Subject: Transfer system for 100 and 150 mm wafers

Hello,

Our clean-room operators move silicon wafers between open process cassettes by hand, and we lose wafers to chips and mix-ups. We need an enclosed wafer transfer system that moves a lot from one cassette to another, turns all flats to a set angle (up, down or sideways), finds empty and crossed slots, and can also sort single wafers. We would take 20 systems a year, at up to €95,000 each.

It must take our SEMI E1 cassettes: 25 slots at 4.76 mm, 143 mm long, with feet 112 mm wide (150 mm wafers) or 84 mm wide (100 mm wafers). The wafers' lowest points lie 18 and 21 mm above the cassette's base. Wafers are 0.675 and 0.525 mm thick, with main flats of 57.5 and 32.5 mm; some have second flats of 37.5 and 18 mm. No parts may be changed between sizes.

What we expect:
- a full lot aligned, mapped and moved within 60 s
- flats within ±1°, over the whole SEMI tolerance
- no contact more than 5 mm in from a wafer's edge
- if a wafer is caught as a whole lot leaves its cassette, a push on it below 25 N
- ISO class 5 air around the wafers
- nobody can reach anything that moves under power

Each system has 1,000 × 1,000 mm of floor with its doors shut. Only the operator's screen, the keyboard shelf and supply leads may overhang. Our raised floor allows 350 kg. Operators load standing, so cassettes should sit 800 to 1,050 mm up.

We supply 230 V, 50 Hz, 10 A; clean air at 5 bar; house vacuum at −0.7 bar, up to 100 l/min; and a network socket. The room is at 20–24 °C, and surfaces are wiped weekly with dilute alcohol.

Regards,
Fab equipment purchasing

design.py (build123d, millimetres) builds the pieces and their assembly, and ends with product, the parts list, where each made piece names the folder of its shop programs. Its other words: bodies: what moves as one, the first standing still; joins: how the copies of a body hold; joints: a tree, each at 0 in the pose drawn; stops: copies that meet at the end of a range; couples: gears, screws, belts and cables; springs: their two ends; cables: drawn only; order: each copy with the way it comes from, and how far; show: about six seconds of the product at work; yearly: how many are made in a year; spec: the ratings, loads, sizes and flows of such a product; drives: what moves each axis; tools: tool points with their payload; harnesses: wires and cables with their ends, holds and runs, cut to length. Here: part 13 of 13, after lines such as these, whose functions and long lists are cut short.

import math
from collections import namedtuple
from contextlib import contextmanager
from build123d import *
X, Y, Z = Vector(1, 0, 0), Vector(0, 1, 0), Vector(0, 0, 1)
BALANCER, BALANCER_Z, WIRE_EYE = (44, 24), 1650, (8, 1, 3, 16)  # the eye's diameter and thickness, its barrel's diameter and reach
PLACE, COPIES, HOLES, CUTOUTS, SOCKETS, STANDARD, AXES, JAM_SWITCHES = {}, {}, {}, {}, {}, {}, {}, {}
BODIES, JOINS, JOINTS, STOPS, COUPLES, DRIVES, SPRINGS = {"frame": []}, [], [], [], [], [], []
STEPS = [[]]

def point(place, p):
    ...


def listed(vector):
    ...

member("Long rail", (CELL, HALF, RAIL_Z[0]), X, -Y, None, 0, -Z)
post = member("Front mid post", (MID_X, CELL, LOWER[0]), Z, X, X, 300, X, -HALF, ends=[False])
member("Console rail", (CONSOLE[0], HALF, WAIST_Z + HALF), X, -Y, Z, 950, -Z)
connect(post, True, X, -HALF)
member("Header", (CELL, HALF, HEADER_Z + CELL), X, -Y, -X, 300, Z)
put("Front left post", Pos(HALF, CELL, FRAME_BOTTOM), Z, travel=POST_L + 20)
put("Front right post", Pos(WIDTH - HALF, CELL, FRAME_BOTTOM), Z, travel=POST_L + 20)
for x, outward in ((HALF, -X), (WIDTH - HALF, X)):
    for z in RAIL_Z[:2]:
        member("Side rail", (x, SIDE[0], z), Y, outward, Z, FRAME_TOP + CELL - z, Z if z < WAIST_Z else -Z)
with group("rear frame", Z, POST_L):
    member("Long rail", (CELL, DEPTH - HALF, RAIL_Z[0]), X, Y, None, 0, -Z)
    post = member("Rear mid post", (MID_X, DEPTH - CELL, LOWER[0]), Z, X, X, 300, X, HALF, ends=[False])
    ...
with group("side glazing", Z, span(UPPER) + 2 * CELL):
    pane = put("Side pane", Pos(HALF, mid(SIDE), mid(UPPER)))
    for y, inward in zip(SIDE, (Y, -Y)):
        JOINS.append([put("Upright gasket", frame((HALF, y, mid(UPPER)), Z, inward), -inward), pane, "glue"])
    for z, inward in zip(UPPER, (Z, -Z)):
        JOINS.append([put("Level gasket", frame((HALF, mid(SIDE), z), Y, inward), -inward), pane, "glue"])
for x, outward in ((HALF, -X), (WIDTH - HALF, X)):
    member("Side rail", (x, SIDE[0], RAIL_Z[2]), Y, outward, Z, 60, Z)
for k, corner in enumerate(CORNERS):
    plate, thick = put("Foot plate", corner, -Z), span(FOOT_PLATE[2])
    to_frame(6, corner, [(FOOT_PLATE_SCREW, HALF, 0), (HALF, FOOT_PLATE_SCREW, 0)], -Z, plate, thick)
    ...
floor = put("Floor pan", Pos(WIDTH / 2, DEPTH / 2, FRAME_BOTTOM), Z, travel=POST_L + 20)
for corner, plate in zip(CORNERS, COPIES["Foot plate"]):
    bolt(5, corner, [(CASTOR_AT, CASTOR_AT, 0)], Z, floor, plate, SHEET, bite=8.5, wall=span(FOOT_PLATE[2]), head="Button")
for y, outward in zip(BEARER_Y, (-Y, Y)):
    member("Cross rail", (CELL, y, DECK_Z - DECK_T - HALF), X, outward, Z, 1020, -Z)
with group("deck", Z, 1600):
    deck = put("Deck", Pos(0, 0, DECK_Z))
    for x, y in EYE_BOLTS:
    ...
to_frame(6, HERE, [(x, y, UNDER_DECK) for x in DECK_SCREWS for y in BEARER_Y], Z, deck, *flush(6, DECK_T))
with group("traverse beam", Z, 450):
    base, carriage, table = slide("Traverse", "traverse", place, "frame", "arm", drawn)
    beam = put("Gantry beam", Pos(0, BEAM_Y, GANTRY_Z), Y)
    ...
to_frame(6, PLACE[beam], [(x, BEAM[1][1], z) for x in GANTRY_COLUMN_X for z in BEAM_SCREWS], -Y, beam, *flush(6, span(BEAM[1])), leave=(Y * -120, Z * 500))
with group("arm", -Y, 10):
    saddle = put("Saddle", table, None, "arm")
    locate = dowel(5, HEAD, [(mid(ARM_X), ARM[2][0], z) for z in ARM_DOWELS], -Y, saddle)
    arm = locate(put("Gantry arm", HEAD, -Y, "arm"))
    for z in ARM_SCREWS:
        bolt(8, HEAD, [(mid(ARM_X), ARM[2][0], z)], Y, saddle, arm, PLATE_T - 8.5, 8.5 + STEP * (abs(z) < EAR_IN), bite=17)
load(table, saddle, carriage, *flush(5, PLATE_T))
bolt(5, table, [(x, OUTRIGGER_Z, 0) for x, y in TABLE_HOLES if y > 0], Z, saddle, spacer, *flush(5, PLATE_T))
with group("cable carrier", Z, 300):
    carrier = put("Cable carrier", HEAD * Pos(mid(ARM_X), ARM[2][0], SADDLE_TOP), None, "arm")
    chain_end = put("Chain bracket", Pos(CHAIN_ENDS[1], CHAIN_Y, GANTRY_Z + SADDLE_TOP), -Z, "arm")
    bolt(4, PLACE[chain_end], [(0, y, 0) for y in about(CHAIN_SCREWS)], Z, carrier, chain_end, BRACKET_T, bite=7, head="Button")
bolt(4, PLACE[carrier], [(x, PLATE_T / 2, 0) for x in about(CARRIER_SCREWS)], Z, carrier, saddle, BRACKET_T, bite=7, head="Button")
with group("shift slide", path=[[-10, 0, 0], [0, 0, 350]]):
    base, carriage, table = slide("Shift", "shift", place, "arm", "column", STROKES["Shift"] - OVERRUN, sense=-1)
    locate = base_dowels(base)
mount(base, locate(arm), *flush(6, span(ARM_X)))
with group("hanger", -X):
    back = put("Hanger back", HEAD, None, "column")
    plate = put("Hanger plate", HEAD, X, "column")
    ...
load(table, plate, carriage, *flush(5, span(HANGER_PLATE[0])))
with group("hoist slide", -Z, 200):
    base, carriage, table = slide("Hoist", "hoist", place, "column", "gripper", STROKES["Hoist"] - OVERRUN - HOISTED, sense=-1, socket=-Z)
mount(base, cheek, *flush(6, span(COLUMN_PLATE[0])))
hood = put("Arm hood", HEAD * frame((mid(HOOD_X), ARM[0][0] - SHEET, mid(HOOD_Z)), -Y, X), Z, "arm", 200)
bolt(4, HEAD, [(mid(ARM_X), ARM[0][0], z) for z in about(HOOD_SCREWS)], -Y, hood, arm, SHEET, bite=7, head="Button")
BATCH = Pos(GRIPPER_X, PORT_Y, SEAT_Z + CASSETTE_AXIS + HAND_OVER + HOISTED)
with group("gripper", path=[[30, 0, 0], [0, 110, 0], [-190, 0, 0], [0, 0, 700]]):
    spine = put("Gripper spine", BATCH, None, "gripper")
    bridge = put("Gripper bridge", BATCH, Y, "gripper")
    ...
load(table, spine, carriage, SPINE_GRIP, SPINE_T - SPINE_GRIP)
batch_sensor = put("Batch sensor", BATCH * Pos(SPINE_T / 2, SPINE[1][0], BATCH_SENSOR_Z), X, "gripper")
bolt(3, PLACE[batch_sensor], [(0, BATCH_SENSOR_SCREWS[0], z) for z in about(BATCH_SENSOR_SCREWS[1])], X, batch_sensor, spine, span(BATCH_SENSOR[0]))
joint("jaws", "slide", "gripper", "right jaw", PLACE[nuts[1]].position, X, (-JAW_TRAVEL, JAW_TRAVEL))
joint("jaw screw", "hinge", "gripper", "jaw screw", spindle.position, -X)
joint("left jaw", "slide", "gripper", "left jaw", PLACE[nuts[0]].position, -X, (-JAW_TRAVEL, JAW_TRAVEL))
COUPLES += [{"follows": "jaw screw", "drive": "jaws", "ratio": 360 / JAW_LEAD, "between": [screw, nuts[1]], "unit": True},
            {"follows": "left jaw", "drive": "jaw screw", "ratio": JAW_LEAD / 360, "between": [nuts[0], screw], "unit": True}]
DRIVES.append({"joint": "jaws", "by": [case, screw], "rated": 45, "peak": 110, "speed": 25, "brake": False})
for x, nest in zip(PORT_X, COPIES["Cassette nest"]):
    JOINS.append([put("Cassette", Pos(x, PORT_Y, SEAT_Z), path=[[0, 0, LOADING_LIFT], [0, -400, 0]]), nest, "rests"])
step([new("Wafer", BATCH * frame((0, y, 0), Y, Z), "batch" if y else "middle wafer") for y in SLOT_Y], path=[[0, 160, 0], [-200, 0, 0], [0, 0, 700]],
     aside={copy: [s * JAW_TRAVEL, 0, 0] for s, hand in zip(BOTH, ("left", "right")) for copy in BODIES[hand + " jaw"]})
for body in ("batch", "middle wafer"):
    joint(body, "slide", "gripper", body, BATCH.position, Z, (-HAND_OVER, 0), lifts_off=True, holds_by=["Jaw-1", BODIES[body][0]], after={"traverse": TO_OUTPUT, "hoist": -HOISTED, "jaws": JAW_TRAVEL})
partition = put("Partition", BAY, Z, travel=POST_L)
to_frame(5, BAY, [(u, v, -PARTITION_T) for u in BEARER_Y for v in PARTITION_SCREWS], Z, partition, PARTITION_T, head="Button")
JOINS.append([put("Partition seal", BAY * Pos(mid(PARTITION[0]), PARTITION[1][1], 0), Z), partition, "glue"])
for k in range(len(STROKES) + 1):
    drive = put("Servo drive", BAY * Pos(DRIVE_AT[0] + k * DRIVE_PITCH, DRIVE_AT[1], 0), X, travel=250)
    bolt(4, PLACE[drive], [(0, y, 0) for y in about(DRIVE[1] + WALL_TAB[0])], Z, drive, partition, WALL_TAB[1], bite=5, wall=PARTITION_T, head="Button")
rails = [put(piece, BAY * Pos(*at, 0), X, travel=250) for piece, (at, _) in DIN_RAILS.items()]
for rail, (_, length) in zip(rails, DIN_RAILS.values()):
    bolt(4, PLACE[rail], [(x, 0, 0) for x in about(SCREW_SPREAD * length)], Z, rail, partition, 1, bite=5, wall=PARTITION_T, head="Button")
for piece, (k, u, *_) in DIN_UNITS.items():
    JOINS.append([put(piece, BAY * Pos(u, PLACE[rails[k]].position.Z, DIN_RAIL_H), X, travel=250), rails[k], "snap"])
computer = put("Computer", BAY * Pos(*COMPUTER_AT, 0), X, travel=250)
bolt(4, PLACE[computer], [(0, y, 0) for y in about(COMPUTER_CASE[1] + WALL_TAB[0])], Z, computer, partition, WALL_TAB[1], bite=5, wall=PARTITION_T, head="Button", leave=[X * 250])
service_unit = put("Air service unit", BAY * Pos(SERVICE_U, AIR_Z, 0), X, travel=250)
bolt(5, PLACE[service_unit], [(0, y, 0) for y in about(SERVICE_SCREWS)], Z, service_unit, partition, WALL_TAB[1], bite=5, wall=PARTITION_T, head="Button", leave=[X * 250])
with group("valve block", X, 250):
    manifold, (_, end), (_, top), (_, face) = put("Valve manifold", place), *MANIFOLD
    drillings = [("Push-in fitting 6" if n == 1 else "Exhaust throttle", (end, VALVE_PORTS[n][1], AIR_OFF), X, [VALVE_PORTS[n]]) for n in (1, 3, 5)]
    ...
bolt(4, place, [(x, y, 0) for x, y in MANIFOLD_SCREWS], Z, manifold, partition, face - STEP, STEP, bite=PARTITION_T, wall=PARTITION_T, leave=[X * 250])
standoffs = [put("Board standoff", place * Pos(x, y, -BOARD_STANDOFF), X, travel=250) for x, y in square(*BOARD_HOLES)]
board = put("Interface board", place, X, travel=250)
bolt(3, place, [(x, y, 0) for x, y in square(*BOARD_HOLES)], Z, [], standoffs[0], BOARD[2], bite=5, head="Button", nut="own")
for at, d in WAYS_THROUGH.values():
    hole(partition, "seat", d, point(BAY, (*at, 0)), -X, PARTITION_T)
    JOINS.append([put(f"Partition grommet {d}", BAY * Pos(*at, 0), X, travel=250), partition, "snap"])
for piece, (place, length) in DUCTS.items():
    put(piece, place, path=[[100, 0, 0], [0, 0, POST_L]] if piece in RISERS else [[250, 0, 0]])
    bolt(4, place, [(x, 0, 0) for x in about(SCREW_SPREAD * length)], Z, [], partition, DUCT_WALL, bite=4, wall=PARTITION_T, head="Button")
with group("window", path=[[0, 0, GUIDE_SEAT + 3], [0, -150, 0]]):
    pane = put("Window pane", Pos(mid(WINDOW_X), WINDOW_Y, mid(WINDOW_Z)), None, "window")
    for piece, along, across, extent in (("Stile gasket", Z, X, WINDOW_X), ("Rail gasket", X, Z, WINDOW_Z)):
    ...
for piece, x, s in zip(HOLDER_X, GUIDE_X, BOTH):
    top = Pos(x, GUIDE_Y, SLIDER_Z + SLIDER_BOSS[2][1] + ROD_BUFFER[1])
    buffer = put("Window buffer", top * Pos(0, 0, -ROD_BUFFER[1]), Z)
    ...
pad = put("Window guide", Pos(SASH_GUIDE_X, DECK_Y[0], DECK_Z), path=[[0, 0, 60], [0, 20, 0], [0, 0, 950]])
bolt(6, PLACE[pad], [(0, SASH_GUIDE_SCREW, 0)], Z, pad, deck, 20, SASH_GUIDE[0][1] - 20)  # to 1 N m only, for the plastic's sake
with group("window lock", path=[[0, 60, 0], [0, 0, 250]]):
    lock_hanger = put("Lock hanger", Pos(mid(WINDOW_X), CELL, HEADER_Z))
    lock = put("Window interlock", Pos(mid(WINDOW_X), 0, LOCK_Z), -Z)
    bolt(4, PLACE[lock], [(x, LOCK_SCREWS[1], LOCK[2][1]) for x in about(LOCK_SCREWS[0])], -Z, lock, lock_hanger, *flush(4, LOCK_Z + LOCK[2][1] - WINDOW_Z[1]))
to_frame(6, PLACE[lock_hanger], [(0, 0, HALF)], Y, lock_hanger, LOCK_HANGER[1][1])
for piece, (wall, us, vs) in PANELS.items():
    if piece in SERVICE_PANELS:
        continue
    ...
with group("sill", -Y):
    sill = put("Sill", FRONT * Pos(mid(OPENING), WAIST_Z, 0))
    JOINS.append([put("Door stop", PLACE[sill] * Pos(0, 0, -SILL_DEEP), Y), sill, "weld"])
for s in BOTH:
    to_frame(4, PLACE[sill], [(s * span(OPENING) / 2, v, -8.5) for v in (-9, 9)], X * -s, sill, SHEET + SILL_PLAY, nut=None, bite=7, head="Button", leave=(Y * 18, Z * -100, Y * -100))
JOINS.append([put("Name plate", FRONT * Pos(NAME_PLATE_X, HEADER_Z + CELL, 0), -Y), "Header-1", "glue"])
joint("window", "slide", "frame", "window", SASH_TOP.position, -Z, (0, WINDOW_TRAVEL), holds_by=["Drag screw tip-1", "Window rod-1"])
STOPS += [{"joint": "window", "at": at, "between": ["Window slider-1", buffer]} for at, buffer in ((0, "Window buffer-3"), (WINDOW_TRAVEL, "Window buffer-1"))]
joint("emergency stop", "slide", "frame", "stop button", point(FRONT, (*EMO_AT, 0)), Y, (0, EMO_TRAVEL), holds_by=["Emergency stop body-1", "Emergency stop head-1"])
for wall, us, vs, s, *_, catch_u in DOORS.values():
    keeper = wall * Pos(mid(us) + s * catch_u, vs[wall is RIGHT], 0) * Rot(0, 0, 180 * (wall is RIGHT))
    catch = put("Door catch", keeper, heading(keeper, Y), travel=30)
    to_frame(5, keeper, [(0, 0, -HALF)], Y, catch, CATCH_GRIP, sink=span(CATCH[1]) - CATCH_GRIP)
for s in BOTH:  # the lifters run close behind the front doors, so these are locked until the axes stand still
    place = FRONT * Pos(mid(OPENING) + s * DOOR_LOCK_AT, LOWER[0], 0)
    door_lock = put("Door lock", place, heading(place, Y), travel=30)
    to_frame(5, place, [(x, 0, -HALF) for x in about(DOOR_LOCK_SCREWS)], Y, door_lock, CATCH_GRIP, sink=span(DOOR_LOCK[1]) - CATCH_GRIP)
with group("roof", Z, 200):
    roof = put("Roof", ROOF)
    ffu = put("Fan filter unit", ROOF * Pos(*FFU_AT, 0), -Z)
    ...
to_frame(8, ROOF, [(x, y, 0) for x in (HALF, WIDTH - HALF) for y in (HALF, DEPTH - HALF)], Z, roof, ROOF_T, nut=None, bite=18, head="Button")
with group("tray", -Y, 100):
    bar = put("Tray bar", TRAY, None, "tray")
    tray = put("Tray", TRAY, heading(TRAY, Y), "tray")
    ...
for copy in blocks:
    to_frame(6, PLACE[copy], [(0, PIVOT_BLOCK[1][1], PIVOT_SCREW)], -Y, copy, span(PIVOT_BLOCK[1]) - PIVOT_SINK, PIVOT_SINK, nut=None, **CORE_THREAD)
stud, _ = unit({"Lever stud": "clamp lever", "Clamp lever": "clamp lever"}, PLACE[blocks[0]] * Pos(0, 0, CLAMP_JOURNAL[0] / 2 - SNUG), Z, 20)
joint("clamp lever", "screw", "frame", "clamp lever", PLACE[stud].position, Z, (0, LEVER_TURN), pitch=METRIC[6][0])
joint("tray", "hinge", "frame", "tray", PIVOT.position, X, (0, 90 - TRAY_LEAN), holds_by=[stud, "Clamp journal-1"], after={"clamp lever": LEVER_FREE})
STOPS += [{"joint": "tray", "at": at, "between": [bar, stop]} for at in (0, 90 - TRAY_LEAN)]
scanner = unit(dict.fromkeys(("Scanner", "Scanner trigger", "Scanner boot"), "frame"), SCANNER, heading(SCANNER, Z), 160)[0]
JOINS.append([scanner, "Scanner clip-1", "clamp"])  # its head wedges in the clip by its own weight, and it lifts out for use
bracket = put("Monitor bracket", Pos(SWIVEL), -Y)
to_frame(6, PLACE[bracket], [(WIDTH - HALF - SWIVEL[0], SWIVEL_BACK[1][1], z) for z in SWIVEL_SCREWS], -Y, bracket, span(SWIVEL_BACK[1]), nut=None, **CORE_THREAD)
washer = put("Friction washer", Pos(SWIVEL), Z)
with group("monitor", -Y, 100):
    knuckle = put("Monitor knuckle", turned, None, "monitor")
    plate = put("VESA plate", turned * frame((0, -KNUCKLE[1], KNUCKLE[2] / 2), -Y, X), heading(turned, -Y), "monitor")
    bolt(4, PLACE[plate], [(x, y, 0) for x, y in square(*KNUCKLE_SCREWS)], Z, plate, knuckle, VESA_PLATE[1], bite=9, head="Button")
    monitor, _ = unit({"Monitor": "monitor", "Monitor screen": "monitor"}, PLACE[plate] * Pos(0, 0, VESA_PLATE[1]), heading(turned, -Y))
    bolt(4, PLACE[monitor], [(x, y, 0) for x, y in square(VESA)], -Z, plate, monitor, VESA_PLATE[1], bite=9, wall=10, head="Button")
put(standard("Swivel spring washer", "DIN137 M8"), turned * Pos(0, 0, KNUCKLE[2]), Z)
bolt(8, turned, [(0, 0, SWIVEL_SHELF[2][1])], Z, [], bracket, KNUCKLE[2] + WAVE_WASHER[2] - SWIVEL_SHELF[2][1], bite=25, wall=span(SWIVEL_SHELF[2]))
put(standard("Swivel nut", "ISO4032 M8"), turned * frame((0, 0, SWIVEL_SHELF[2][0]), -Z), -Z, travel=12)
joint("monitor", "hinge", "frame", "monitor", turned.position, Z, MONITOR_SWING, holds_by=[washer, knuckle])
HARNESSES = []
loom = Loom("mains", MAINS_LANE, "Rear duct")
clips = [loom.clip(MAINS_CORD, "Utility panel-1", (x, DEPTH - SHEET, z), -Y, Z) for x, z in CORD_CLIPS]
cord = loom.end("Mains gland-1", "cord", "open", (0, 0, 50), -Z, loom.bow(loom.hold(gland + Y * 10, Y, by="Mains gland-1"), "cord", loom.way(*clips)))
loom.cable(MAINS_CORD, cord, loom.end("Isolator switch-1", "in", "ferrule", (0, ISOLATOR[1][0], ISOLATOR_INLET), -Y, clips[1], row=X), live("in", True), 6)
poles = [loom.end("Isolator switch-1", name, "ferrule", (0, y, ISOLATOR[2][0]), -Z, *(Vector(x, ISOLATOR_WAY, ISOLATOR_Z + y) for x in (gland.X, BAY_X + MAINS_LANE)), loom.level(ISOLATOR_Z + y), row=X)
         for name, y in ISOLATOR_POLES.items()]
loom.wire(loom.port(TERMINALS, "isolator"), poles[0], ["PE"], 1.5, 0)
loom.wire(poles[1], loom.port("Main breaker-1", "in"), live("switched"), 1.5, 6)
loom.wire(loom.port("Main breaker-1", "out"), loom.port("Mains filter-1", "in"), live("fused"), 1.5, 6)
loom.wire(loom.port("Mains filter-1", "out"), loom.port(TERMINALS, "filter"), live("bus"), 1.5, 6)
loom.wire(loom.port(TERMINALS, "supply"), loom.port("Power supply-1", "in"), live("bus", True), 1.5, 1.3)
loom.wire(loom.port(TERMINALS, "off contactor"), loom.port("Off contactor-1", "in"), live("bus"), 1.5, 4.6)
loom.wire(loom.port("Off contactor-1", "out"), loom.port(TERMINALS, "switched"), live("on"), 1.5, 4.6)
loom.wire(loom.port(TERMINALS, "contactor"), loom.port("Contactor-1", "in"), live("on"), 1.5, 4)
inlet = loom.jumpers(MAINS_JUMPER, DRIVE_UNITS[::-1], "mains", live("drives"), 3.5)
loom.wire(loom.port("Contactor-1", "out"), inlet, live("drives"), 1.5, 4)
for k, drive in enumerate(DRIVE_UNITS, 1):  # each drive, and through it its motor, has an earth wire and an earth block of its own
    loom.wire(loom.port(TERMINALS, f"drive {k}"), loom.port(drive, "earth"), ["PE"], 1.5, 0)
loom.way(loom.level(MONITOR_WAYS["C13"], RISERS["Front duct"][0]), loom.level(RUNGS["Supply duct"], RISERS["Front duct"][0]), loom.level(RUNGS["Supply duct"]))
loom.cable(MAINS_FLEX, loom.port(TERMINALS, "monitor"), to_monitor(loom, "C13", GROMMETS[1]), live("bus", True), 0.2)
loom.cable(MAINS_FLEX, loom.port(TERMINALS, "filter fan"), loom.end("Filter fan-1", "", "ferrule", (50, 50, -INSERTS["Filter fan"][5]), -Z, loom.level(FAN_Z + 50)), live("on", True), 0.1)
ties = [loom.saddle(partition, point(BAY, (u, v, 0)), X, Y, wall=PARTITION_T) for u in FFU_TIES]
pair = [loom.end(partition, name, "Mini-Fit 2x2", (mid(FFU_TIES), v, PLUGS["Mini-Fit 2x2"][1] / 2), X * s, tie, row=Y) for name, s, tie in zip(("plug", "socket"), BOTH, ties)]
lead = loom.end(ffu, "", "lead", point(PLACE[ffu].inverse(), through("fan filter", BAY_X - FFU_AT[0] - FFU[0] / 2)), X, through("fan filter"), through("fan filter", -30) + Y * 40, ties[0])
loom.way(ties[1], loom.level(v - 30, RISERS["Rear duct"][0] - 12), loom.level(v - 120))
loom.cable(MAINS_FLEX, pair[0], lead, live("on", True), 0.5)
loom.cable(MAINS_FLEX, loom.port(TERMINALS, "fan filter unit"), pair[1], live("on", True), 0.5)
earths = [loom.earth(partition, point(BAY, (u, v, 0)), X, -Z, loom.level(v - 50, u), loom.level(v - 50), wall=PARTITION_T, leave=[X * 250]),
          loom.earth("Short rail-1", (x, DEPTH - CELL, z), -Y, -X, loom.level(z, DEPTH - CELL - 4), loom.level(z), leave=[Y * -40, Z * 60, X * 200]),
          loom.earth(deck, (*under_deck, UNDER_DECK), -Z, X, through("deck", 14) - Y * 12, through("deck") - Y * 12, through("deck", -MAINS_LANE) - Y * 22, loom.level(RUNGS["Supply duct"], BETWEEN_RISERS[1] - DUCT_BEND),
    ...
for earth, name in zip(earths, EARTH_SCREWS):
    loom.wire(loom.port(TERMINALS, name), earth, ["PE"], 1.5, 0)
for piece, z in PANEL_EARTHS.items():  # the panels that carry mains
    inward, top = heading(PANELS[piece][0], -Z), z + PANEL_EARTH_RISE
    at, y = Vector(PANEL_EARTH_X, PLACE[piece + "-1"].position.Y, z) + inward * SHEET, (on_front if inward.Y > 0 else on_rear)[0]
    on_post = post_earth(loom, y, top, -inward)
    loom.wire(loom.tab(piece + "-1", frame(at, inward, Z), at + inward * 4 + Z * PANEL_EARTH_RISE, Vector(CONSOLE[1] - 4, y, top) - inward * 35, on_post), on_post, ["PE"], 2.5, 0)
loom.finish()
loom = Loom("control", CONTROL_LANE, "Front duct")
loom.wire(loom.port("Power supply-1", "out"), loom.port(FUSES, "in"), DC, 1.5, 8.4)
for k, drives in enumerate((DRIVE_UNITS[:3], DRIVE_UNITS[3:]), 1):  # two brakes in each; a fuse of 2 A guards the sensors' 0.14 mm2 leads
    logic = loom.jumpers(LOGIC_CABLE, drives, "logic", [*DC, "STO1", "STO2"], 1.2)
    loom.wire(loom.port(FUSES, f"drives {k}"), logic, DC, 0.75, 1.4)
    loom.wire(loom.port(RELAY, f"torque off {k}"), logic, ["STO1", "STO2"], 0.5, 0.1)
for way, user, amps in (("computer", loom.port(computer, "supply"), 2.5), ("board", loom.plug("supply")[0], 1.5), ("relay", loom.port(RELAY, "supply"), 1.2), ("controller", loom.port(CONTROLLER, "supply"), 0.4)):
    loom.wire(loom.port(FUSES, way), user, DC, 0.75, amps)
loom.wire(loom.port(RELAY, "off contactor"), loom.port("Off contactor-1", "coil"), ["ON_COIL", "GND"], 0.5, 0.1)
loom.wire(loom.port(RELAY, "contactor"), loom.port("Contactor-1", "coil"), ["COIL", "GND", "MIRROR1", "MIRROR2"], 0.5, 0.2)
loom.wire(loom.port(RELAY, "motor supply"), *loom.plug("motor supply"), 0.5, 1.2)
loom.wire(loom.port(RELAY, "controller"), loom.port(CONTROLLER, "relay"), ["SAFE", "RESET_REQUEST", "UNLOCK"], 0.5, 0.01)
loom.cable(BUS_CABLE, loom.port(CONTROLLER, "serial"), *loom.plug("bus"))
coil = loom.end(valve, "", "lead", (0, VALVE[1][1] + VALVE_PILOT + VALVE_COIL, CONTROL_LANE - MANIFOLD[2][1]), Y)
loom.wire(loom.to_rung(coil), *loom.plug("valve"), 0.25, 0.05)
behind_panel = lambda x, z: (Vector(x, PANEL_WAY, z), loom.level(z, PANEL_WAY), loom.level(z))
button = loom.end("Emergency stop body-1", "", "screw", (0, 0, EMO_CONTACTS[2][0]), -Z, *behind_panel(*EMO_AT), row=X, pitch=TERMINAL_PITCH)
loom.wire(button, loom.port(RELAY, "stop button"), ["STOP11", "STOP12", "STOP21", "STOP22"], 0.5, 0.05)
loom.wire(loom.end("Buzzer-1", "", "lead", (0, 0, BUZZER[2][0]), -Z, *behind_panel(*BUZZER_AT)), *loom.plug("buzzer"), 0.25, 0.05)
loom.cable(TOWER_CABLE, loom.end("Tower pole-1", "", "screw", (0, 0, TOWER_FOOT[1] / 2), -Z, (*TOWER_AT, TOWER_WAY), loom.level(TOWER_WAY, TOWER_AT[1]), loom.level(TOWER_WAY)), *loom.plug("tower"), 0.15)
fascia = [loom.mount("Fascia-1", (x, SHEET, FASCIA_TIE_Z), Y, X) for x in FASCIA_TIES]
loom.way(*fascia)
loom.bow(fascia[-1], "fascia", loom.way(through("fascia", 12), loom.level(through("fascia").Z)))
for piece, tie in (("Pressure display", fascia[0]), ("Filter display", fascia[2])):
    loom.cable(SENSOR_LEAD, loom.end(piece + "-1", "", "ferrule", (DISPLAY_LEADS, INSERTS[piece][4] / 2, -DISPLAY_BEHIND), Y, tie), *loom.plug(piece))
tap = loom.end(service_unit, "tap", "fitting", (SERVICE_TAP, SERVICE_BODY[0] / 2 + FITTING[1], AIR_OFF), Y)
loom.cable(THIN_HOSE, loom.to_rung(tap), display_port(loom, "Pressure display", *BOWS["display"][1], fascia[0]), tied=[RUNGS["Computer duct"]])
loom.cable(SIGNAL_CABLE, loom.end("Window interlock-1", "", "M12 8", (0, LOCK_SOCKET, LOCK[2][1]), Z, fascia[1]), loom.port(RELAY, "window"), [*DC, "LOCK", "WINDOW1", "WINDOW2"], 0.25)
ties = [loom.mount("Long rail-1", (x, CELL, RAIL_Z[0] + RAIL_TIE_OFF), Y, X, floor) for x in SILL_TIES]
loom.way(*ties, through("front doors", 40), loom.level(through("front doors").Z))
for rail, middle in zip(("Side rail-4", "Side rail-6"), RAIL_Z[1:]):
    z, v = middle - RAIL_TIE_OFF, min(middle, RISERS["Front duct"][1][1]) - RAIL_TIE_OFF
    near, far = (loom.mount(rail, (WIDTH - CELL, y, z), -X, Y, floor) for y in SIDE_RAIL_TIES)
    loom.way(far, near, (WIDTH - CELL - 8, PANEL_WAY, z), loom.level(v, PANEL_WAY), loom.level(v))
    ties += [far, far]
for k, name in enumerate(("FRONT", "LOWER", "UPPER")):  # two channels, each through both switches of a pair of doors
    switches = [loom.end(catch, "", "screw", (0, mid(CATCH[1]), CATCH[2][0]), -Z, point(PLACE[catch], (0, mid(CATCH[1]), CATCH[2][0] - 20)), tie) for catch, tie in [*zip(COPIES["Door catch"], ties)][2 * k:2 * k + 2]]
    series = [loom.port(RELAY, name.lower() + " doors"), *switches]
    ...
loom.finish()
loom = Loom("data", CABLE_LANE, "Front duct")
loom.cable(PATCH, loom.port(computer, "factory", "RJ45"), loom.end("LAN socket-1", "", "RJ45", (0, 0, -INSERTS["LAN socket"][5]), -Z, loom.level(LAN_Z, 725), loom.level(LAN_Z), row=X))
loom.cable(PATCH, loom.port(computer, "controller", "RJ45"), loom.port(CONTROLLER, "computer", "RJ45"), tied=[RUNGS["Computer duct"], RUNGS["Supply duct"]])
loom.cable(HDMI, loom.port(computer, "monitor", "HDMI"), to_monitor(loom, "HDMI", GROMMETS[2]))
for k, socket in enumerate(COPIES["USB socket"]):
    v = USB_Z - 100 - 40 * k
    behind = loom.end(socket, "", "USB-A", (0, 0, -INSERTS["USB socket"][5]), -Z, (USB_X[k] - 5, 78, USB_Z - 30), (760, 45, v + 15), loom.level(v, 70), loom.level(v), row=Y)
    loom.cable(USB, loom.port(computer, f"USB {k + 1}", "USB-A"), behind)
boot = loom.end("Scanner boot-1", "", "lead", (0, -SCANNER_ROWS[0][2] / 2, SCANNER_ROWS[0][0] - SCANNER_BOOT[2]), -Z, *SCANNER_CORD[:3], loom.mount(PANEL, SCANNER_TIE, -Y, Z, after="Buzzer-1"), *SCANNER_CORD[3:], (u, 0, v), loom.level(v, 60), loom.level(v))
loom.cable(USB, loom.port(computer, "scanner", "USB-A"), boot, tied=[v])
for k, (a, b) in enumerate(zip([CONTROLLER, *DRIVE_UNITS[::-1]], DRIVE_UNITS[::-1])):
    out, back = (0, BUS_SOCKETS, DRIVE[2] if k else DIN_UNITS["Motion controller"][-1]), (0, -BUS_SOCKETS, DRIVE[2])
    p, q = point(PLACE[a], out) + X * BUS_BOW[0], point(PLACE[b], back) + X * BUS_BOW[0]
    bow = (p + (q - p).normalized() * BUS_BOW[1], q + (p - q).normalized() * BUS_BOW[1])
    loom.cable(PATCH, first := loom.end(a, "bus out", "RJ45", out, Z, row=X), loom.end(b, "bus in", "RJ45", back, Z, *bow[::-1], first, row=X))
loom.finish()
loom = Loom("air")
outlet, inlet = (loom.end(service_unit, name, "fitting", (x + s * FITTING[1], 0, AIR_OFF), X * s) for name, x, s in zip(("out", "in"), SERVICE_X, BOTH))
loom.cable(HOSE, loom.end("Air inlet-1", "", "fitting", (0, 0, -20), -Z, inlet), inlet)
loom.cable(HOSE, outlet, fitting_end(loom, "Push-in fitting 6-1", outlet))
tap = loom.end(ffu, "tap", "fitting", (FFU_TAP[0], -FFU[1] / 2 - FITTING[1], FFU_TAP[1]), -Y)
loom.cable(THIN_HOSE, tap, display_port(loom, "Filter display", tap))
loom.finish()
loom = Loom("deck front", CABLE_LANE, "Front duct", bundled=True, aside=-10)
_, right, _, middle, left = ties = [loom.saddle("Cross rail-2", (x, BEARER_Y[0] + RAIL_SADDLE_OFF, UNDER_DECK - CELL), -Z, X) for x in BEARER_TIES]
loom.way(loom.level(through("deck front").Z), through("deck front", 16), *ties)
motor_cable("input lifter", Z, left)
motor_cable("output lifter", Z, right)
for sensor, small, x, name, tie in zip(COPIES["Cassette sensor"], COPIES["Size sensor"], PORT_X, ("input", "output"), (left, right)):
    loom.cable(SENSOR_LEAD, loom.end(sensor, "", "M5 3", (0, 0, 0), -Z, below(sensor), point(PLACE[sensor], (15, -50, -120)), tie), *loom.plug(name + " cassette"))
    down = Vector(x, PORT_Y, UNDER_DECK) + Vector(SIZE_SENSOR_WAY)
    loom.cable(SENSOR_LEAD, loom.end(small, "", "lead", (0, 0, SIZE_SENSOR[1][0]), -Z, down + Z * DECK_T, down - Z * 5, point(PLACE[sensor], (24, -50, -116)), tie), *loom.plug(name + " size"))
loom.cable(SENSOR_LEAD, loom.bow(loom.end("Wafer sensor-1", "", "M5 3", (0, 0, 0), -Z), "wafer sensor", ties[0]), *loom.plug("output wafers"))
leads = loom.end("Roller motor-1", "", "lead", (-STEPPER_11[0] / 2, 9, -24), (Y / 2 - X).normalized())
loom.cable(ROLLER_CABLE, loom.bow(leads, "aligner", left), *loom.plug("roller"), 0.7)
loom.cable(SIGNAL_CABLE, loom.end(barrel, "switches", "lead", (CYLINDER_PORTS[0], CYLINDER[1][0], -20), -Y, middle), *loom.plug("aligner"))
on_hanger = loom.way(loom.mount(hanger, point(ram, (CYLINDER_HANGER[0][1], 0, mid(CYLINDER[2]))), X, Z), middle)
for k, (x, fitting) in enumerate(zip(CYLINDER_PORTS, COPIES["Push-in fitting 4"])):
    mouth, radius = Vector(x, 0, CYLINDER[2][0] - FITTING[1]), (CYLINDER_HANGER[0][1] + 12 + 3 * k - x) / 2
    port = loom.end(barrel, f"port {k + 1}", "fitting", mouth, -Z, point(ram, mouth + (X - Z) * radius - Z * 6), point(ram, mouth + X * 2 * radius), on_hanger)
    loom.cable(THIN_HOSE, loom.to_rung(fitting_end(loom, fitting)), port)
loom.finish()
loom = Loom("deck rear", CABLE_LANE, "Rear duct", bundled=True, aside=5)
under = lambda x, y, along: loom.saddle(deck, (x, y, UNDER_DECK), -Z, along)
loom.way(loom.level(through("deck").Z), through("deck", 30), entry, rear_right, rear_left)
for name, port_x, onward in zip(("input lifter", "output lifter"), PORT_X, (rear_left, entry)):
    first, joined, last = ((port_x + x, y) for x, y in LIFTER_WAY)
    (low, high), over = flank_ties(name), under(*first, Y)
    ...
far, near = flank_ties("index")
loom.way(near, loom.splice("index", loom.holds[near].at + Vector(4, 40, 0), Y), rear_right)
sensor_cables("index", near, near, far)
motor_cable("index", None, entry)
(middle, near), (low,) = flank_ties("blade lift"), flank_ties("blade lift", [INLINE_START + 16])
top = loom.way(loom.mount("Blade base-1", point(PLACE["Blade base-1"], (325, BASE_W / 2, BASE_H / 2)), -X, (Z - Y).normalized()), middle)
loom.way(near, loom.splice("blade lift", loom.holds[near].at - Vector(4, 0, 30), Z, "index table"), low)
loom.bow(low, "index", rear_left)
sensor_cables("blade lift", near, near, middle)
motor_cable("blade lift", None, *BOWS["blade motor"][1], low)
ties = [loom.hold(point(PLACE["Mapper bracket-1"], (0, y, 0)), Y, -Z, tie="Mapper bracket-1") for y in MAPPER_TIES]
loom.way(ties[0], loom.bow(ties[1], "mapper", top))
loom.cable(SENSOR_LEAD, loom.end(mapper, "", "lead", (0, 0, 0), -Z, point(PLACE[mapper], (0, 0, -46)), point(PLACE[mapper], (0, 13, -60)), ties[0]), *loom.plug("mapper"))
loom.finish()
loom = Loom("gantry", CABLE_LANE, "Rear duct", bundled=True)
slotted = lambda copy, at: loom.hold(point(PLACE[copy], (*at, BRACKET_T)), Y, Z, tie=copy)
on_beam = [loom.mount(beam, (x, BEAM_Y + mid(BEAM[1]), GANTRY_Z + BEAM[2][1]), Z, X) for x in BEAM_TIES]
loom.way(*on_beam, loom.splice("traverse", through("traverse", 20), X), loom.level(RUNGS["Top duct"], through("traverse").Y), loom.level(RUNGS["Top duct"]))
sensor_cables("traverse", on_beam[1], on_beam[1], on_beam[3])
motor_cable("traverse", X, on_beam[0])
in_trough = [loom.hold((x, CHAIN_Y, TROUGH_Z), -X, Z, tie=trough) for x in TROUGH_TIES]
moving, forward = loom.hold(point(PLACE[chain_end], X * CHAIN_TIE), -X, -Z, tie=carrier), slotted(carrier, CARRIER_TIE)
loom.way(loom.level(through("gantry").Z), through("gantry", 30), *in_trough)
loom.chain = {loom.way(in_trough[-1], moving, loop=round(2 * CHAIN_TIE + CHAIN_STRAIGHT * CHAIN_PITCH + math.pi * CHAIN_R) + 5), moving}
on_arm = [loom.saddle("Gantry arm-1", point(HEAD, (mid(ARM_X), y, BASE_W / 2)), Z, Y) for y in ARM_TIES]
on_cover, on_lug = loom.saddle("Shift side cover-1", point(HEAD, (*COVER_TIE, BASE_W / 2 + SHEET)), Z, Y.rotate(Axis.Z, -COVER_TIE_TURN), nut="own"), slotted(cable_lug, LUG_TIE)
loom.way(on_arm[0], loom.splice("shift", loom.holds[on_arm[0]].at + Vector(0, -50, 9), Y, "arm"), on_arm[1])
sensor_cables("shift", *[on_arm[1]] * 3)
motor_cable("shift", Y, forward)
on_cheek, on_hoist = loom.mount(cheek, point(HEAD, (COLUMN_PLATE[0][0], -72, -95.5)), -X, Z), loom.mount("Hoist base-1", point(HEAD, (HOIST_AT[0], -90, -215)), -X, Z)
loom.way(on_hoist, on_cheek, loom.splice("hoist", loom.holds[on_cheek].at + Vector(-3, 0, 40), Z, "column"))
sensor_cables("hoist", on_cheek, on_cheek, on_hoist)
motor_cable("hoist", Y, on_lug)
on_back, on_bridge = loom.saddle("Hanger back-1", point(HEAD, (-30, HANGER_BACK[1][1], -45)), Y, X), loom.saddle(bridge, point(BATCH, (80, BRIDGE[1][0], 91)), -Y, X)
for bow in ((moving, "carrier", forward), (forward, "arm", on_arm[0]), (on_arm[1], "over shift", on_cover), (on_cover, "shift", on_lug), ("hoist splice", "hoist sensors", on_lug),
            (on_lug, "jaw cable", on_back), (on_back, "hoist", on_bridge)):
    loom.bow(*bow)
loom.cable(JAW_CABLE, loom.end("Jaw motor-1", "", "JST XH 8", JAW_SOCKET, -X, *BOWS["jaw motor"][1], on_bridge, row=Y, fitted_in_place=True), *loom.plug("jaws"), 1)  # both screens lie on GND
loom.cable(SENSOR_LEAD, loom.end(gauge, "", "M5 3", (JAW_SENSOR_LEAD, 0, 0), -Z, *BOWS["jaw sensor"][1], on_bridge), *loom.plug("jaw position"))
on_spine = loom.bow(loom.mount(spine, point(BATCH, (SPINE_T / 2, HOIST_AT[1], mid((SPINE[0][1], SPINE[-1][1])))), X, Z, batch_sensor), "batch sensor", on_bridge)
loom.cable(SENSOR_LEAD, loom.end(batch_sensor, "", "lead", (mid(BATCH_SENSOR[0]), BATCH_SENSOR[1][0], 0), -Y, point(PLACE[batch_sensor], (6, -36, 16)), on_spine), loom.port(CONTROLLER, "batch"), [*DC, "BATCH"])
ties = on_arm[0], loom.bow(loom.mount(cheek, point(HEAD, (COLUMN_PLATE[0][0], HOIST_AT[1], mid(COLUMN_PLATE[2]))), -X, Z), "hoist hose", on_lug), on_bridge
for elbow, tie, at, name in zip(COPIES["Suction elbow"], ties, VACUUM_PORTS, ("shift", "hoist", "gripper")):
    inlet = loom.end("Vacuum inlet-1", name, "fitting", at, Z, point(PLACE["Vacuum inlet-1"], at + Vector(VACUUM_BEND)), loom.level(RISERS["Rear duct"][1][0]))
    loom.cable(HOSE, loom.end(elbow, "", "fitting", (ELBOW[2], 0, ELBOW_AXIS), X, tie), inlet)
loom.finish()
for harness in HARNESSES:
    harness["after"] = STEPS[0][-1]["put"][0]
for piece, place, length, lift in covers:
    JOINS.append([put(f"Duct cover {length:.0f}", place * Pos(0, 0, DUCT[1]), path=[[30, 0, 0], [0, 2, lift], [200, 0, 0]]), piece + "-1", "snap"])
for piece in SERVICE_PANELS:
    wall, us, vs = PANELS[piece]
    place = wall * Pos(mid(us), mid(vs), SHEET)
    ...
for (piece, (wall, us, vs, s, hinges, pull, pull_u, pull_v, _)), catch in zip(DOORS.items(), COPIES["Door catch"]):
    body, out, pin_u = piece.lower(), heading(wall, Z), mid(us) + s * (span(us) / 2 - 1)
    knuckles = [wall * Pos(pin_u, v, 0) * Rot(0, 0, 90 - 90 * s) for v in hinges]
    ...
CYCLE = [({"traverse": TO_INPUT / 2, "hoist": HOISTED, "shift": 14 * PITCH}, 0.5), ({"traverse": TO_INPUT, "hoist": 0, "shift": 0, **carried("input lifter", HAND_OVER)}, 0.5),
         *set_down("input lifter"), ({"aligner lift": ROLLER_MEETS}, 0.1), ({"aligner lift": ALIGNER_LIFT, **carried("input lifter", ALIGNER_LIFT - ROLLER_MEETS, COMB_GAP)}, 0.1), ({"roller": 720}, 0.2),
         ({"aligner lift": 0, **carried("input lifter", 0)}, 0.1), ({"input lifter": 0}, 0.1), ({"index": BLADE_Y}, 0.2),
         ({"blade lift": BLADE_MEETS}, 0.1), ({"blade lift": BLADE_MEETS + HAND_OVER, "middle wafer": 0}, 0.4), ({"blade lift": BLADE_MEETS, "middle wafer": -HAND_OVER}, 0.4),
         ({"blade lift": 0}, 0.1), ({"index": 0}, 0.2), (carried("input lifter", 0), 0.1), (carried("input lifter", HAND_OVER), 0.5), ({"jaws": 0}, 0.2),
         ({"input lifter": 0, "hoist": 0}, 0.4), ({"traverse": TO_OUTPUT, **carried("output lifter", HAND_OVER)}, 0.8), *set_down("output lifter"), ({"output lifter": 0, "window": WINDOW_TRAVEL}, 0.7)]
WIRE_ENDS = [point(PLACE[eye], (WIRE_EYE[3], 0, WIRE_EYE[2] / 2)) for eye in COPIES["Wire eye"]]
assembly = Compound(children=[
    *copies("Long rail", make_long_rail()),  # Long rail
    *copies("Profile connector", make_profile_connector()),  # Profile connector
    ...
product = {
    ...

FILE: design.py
    "bodies": BODIES,
    "joins": JOINS,
    "joints": JOINTS,
    "stops": STOPS,
    "couples": COUPLES,
    "springs": SPRINGS,
    "drives": DRIVES,
    "tools": [{"on": "Jaw-2", "at": listed(point(BATCH, (62, 0, -43))), "payload_kg": 0.7},
              *[{"on": comb, "at": listed(PLACE[comb].position), "payload_kg": 0.7} for comb in COPIES["Comb"][::2]],
              {"on": "Blade tip-1", "at": listed(PLACE["Blade tip-1"].position), "payload_kg": 0.03}],
    # Supplies. 230 V 50 Hz, 6 A (the mains harnesses): gland, isolator, C10 breaker, filter; from there the 24 V supply and the monitor, through the off contactor the fan filter unit
    #   and filter fan, and through the second contactor the seven servo drives, each with its own earth wire. Partition, frame, both right posts, deck and filter each have an earth wire on a toothed washer;
    #   the bay's doors and the three panels that carry mains have a strap. All terminals are finger-safe.
    # 24 V, 10 A, in six fused ways (control). 4 A: computer; the interface board, with its own 2 A fuse. 2 A: two groups of drives with their brakes and sensors; motion controller; safety relay with locks.
    # Each drive has one hybrid cable to its motor, encoder and brake, and one to its slide's three sensors (deck front, deck rear, gantry); the controller's bus runs from drive to drive (data).
    # The interface board, on the controller's RS-485 line, drives the jaw and roller steppers, valve, buzzer and tower, and reads the mapper, the cassette, size and wafer sensors,
    #   the jaws' position, the aligner's switches and both displays. The controller itself reads the gripper's batch sensor and the lifters' two jam switches, which stop the axes as they open.
    # The window and the front doors are the guards: they stay locked while anything moves. Their locks, the six door switches and the emergency button, each on two channels, open the safety relay. That drops the drives'
    #   contactor and torque and the supply of steppers and valve; the brakes close, the jaws stay shut, and the aligner sinks. The button also drops the off contactor. The relay waits for a reset.
    # Air, 5 bar (air): inlet, shut-off valve, filter-regulator, pressure display, manifold, valve and two hoses to the aligner cylinder. One side is always full, so the exhaust throttles meter both strokes.
    # House vacuum, -0.7 bar, 85 l/min (gantry): one inlet, and three hoses through the chain to the covers of shift, hoist and gripper.
    "cables": [{"d": 1.2, "finish": "stainless steel", "through": [["frame", [p.X, p.Y, BALANCER_Z - 13], [0, 0, -1]], ["window", listed(p), [0, 0, -1]]]} for p in WIRE_ENDS],
    "harnesses": HARNESSES,
    "order": STEPS[0],
    "show": [{"move": move, "seconds": seconds} for move, seconds in CYCLE],
    "spec": {"size": [1055, 980, 2070], "grams": 275000,
             "volts": 230, "watts": 1200, "wafer": 150,
             "loads": [{"joint": "tray", "newtons": 200}, {"joint": "window", "newtons": 200}],
             "flows": [{"of": "air", "bar": 5, "bore": 2, **{side: listed(point(PLACE[fitting], Z * 5)) for side, fitting in (("in", "Push-in fitting 6-1"), ("out", "Push-in fitting 4-2"))}}],
             "mates": [["VESA plate-1", "VESA 100"], ["Cassette-1", "wafer slots 150"]]},
}
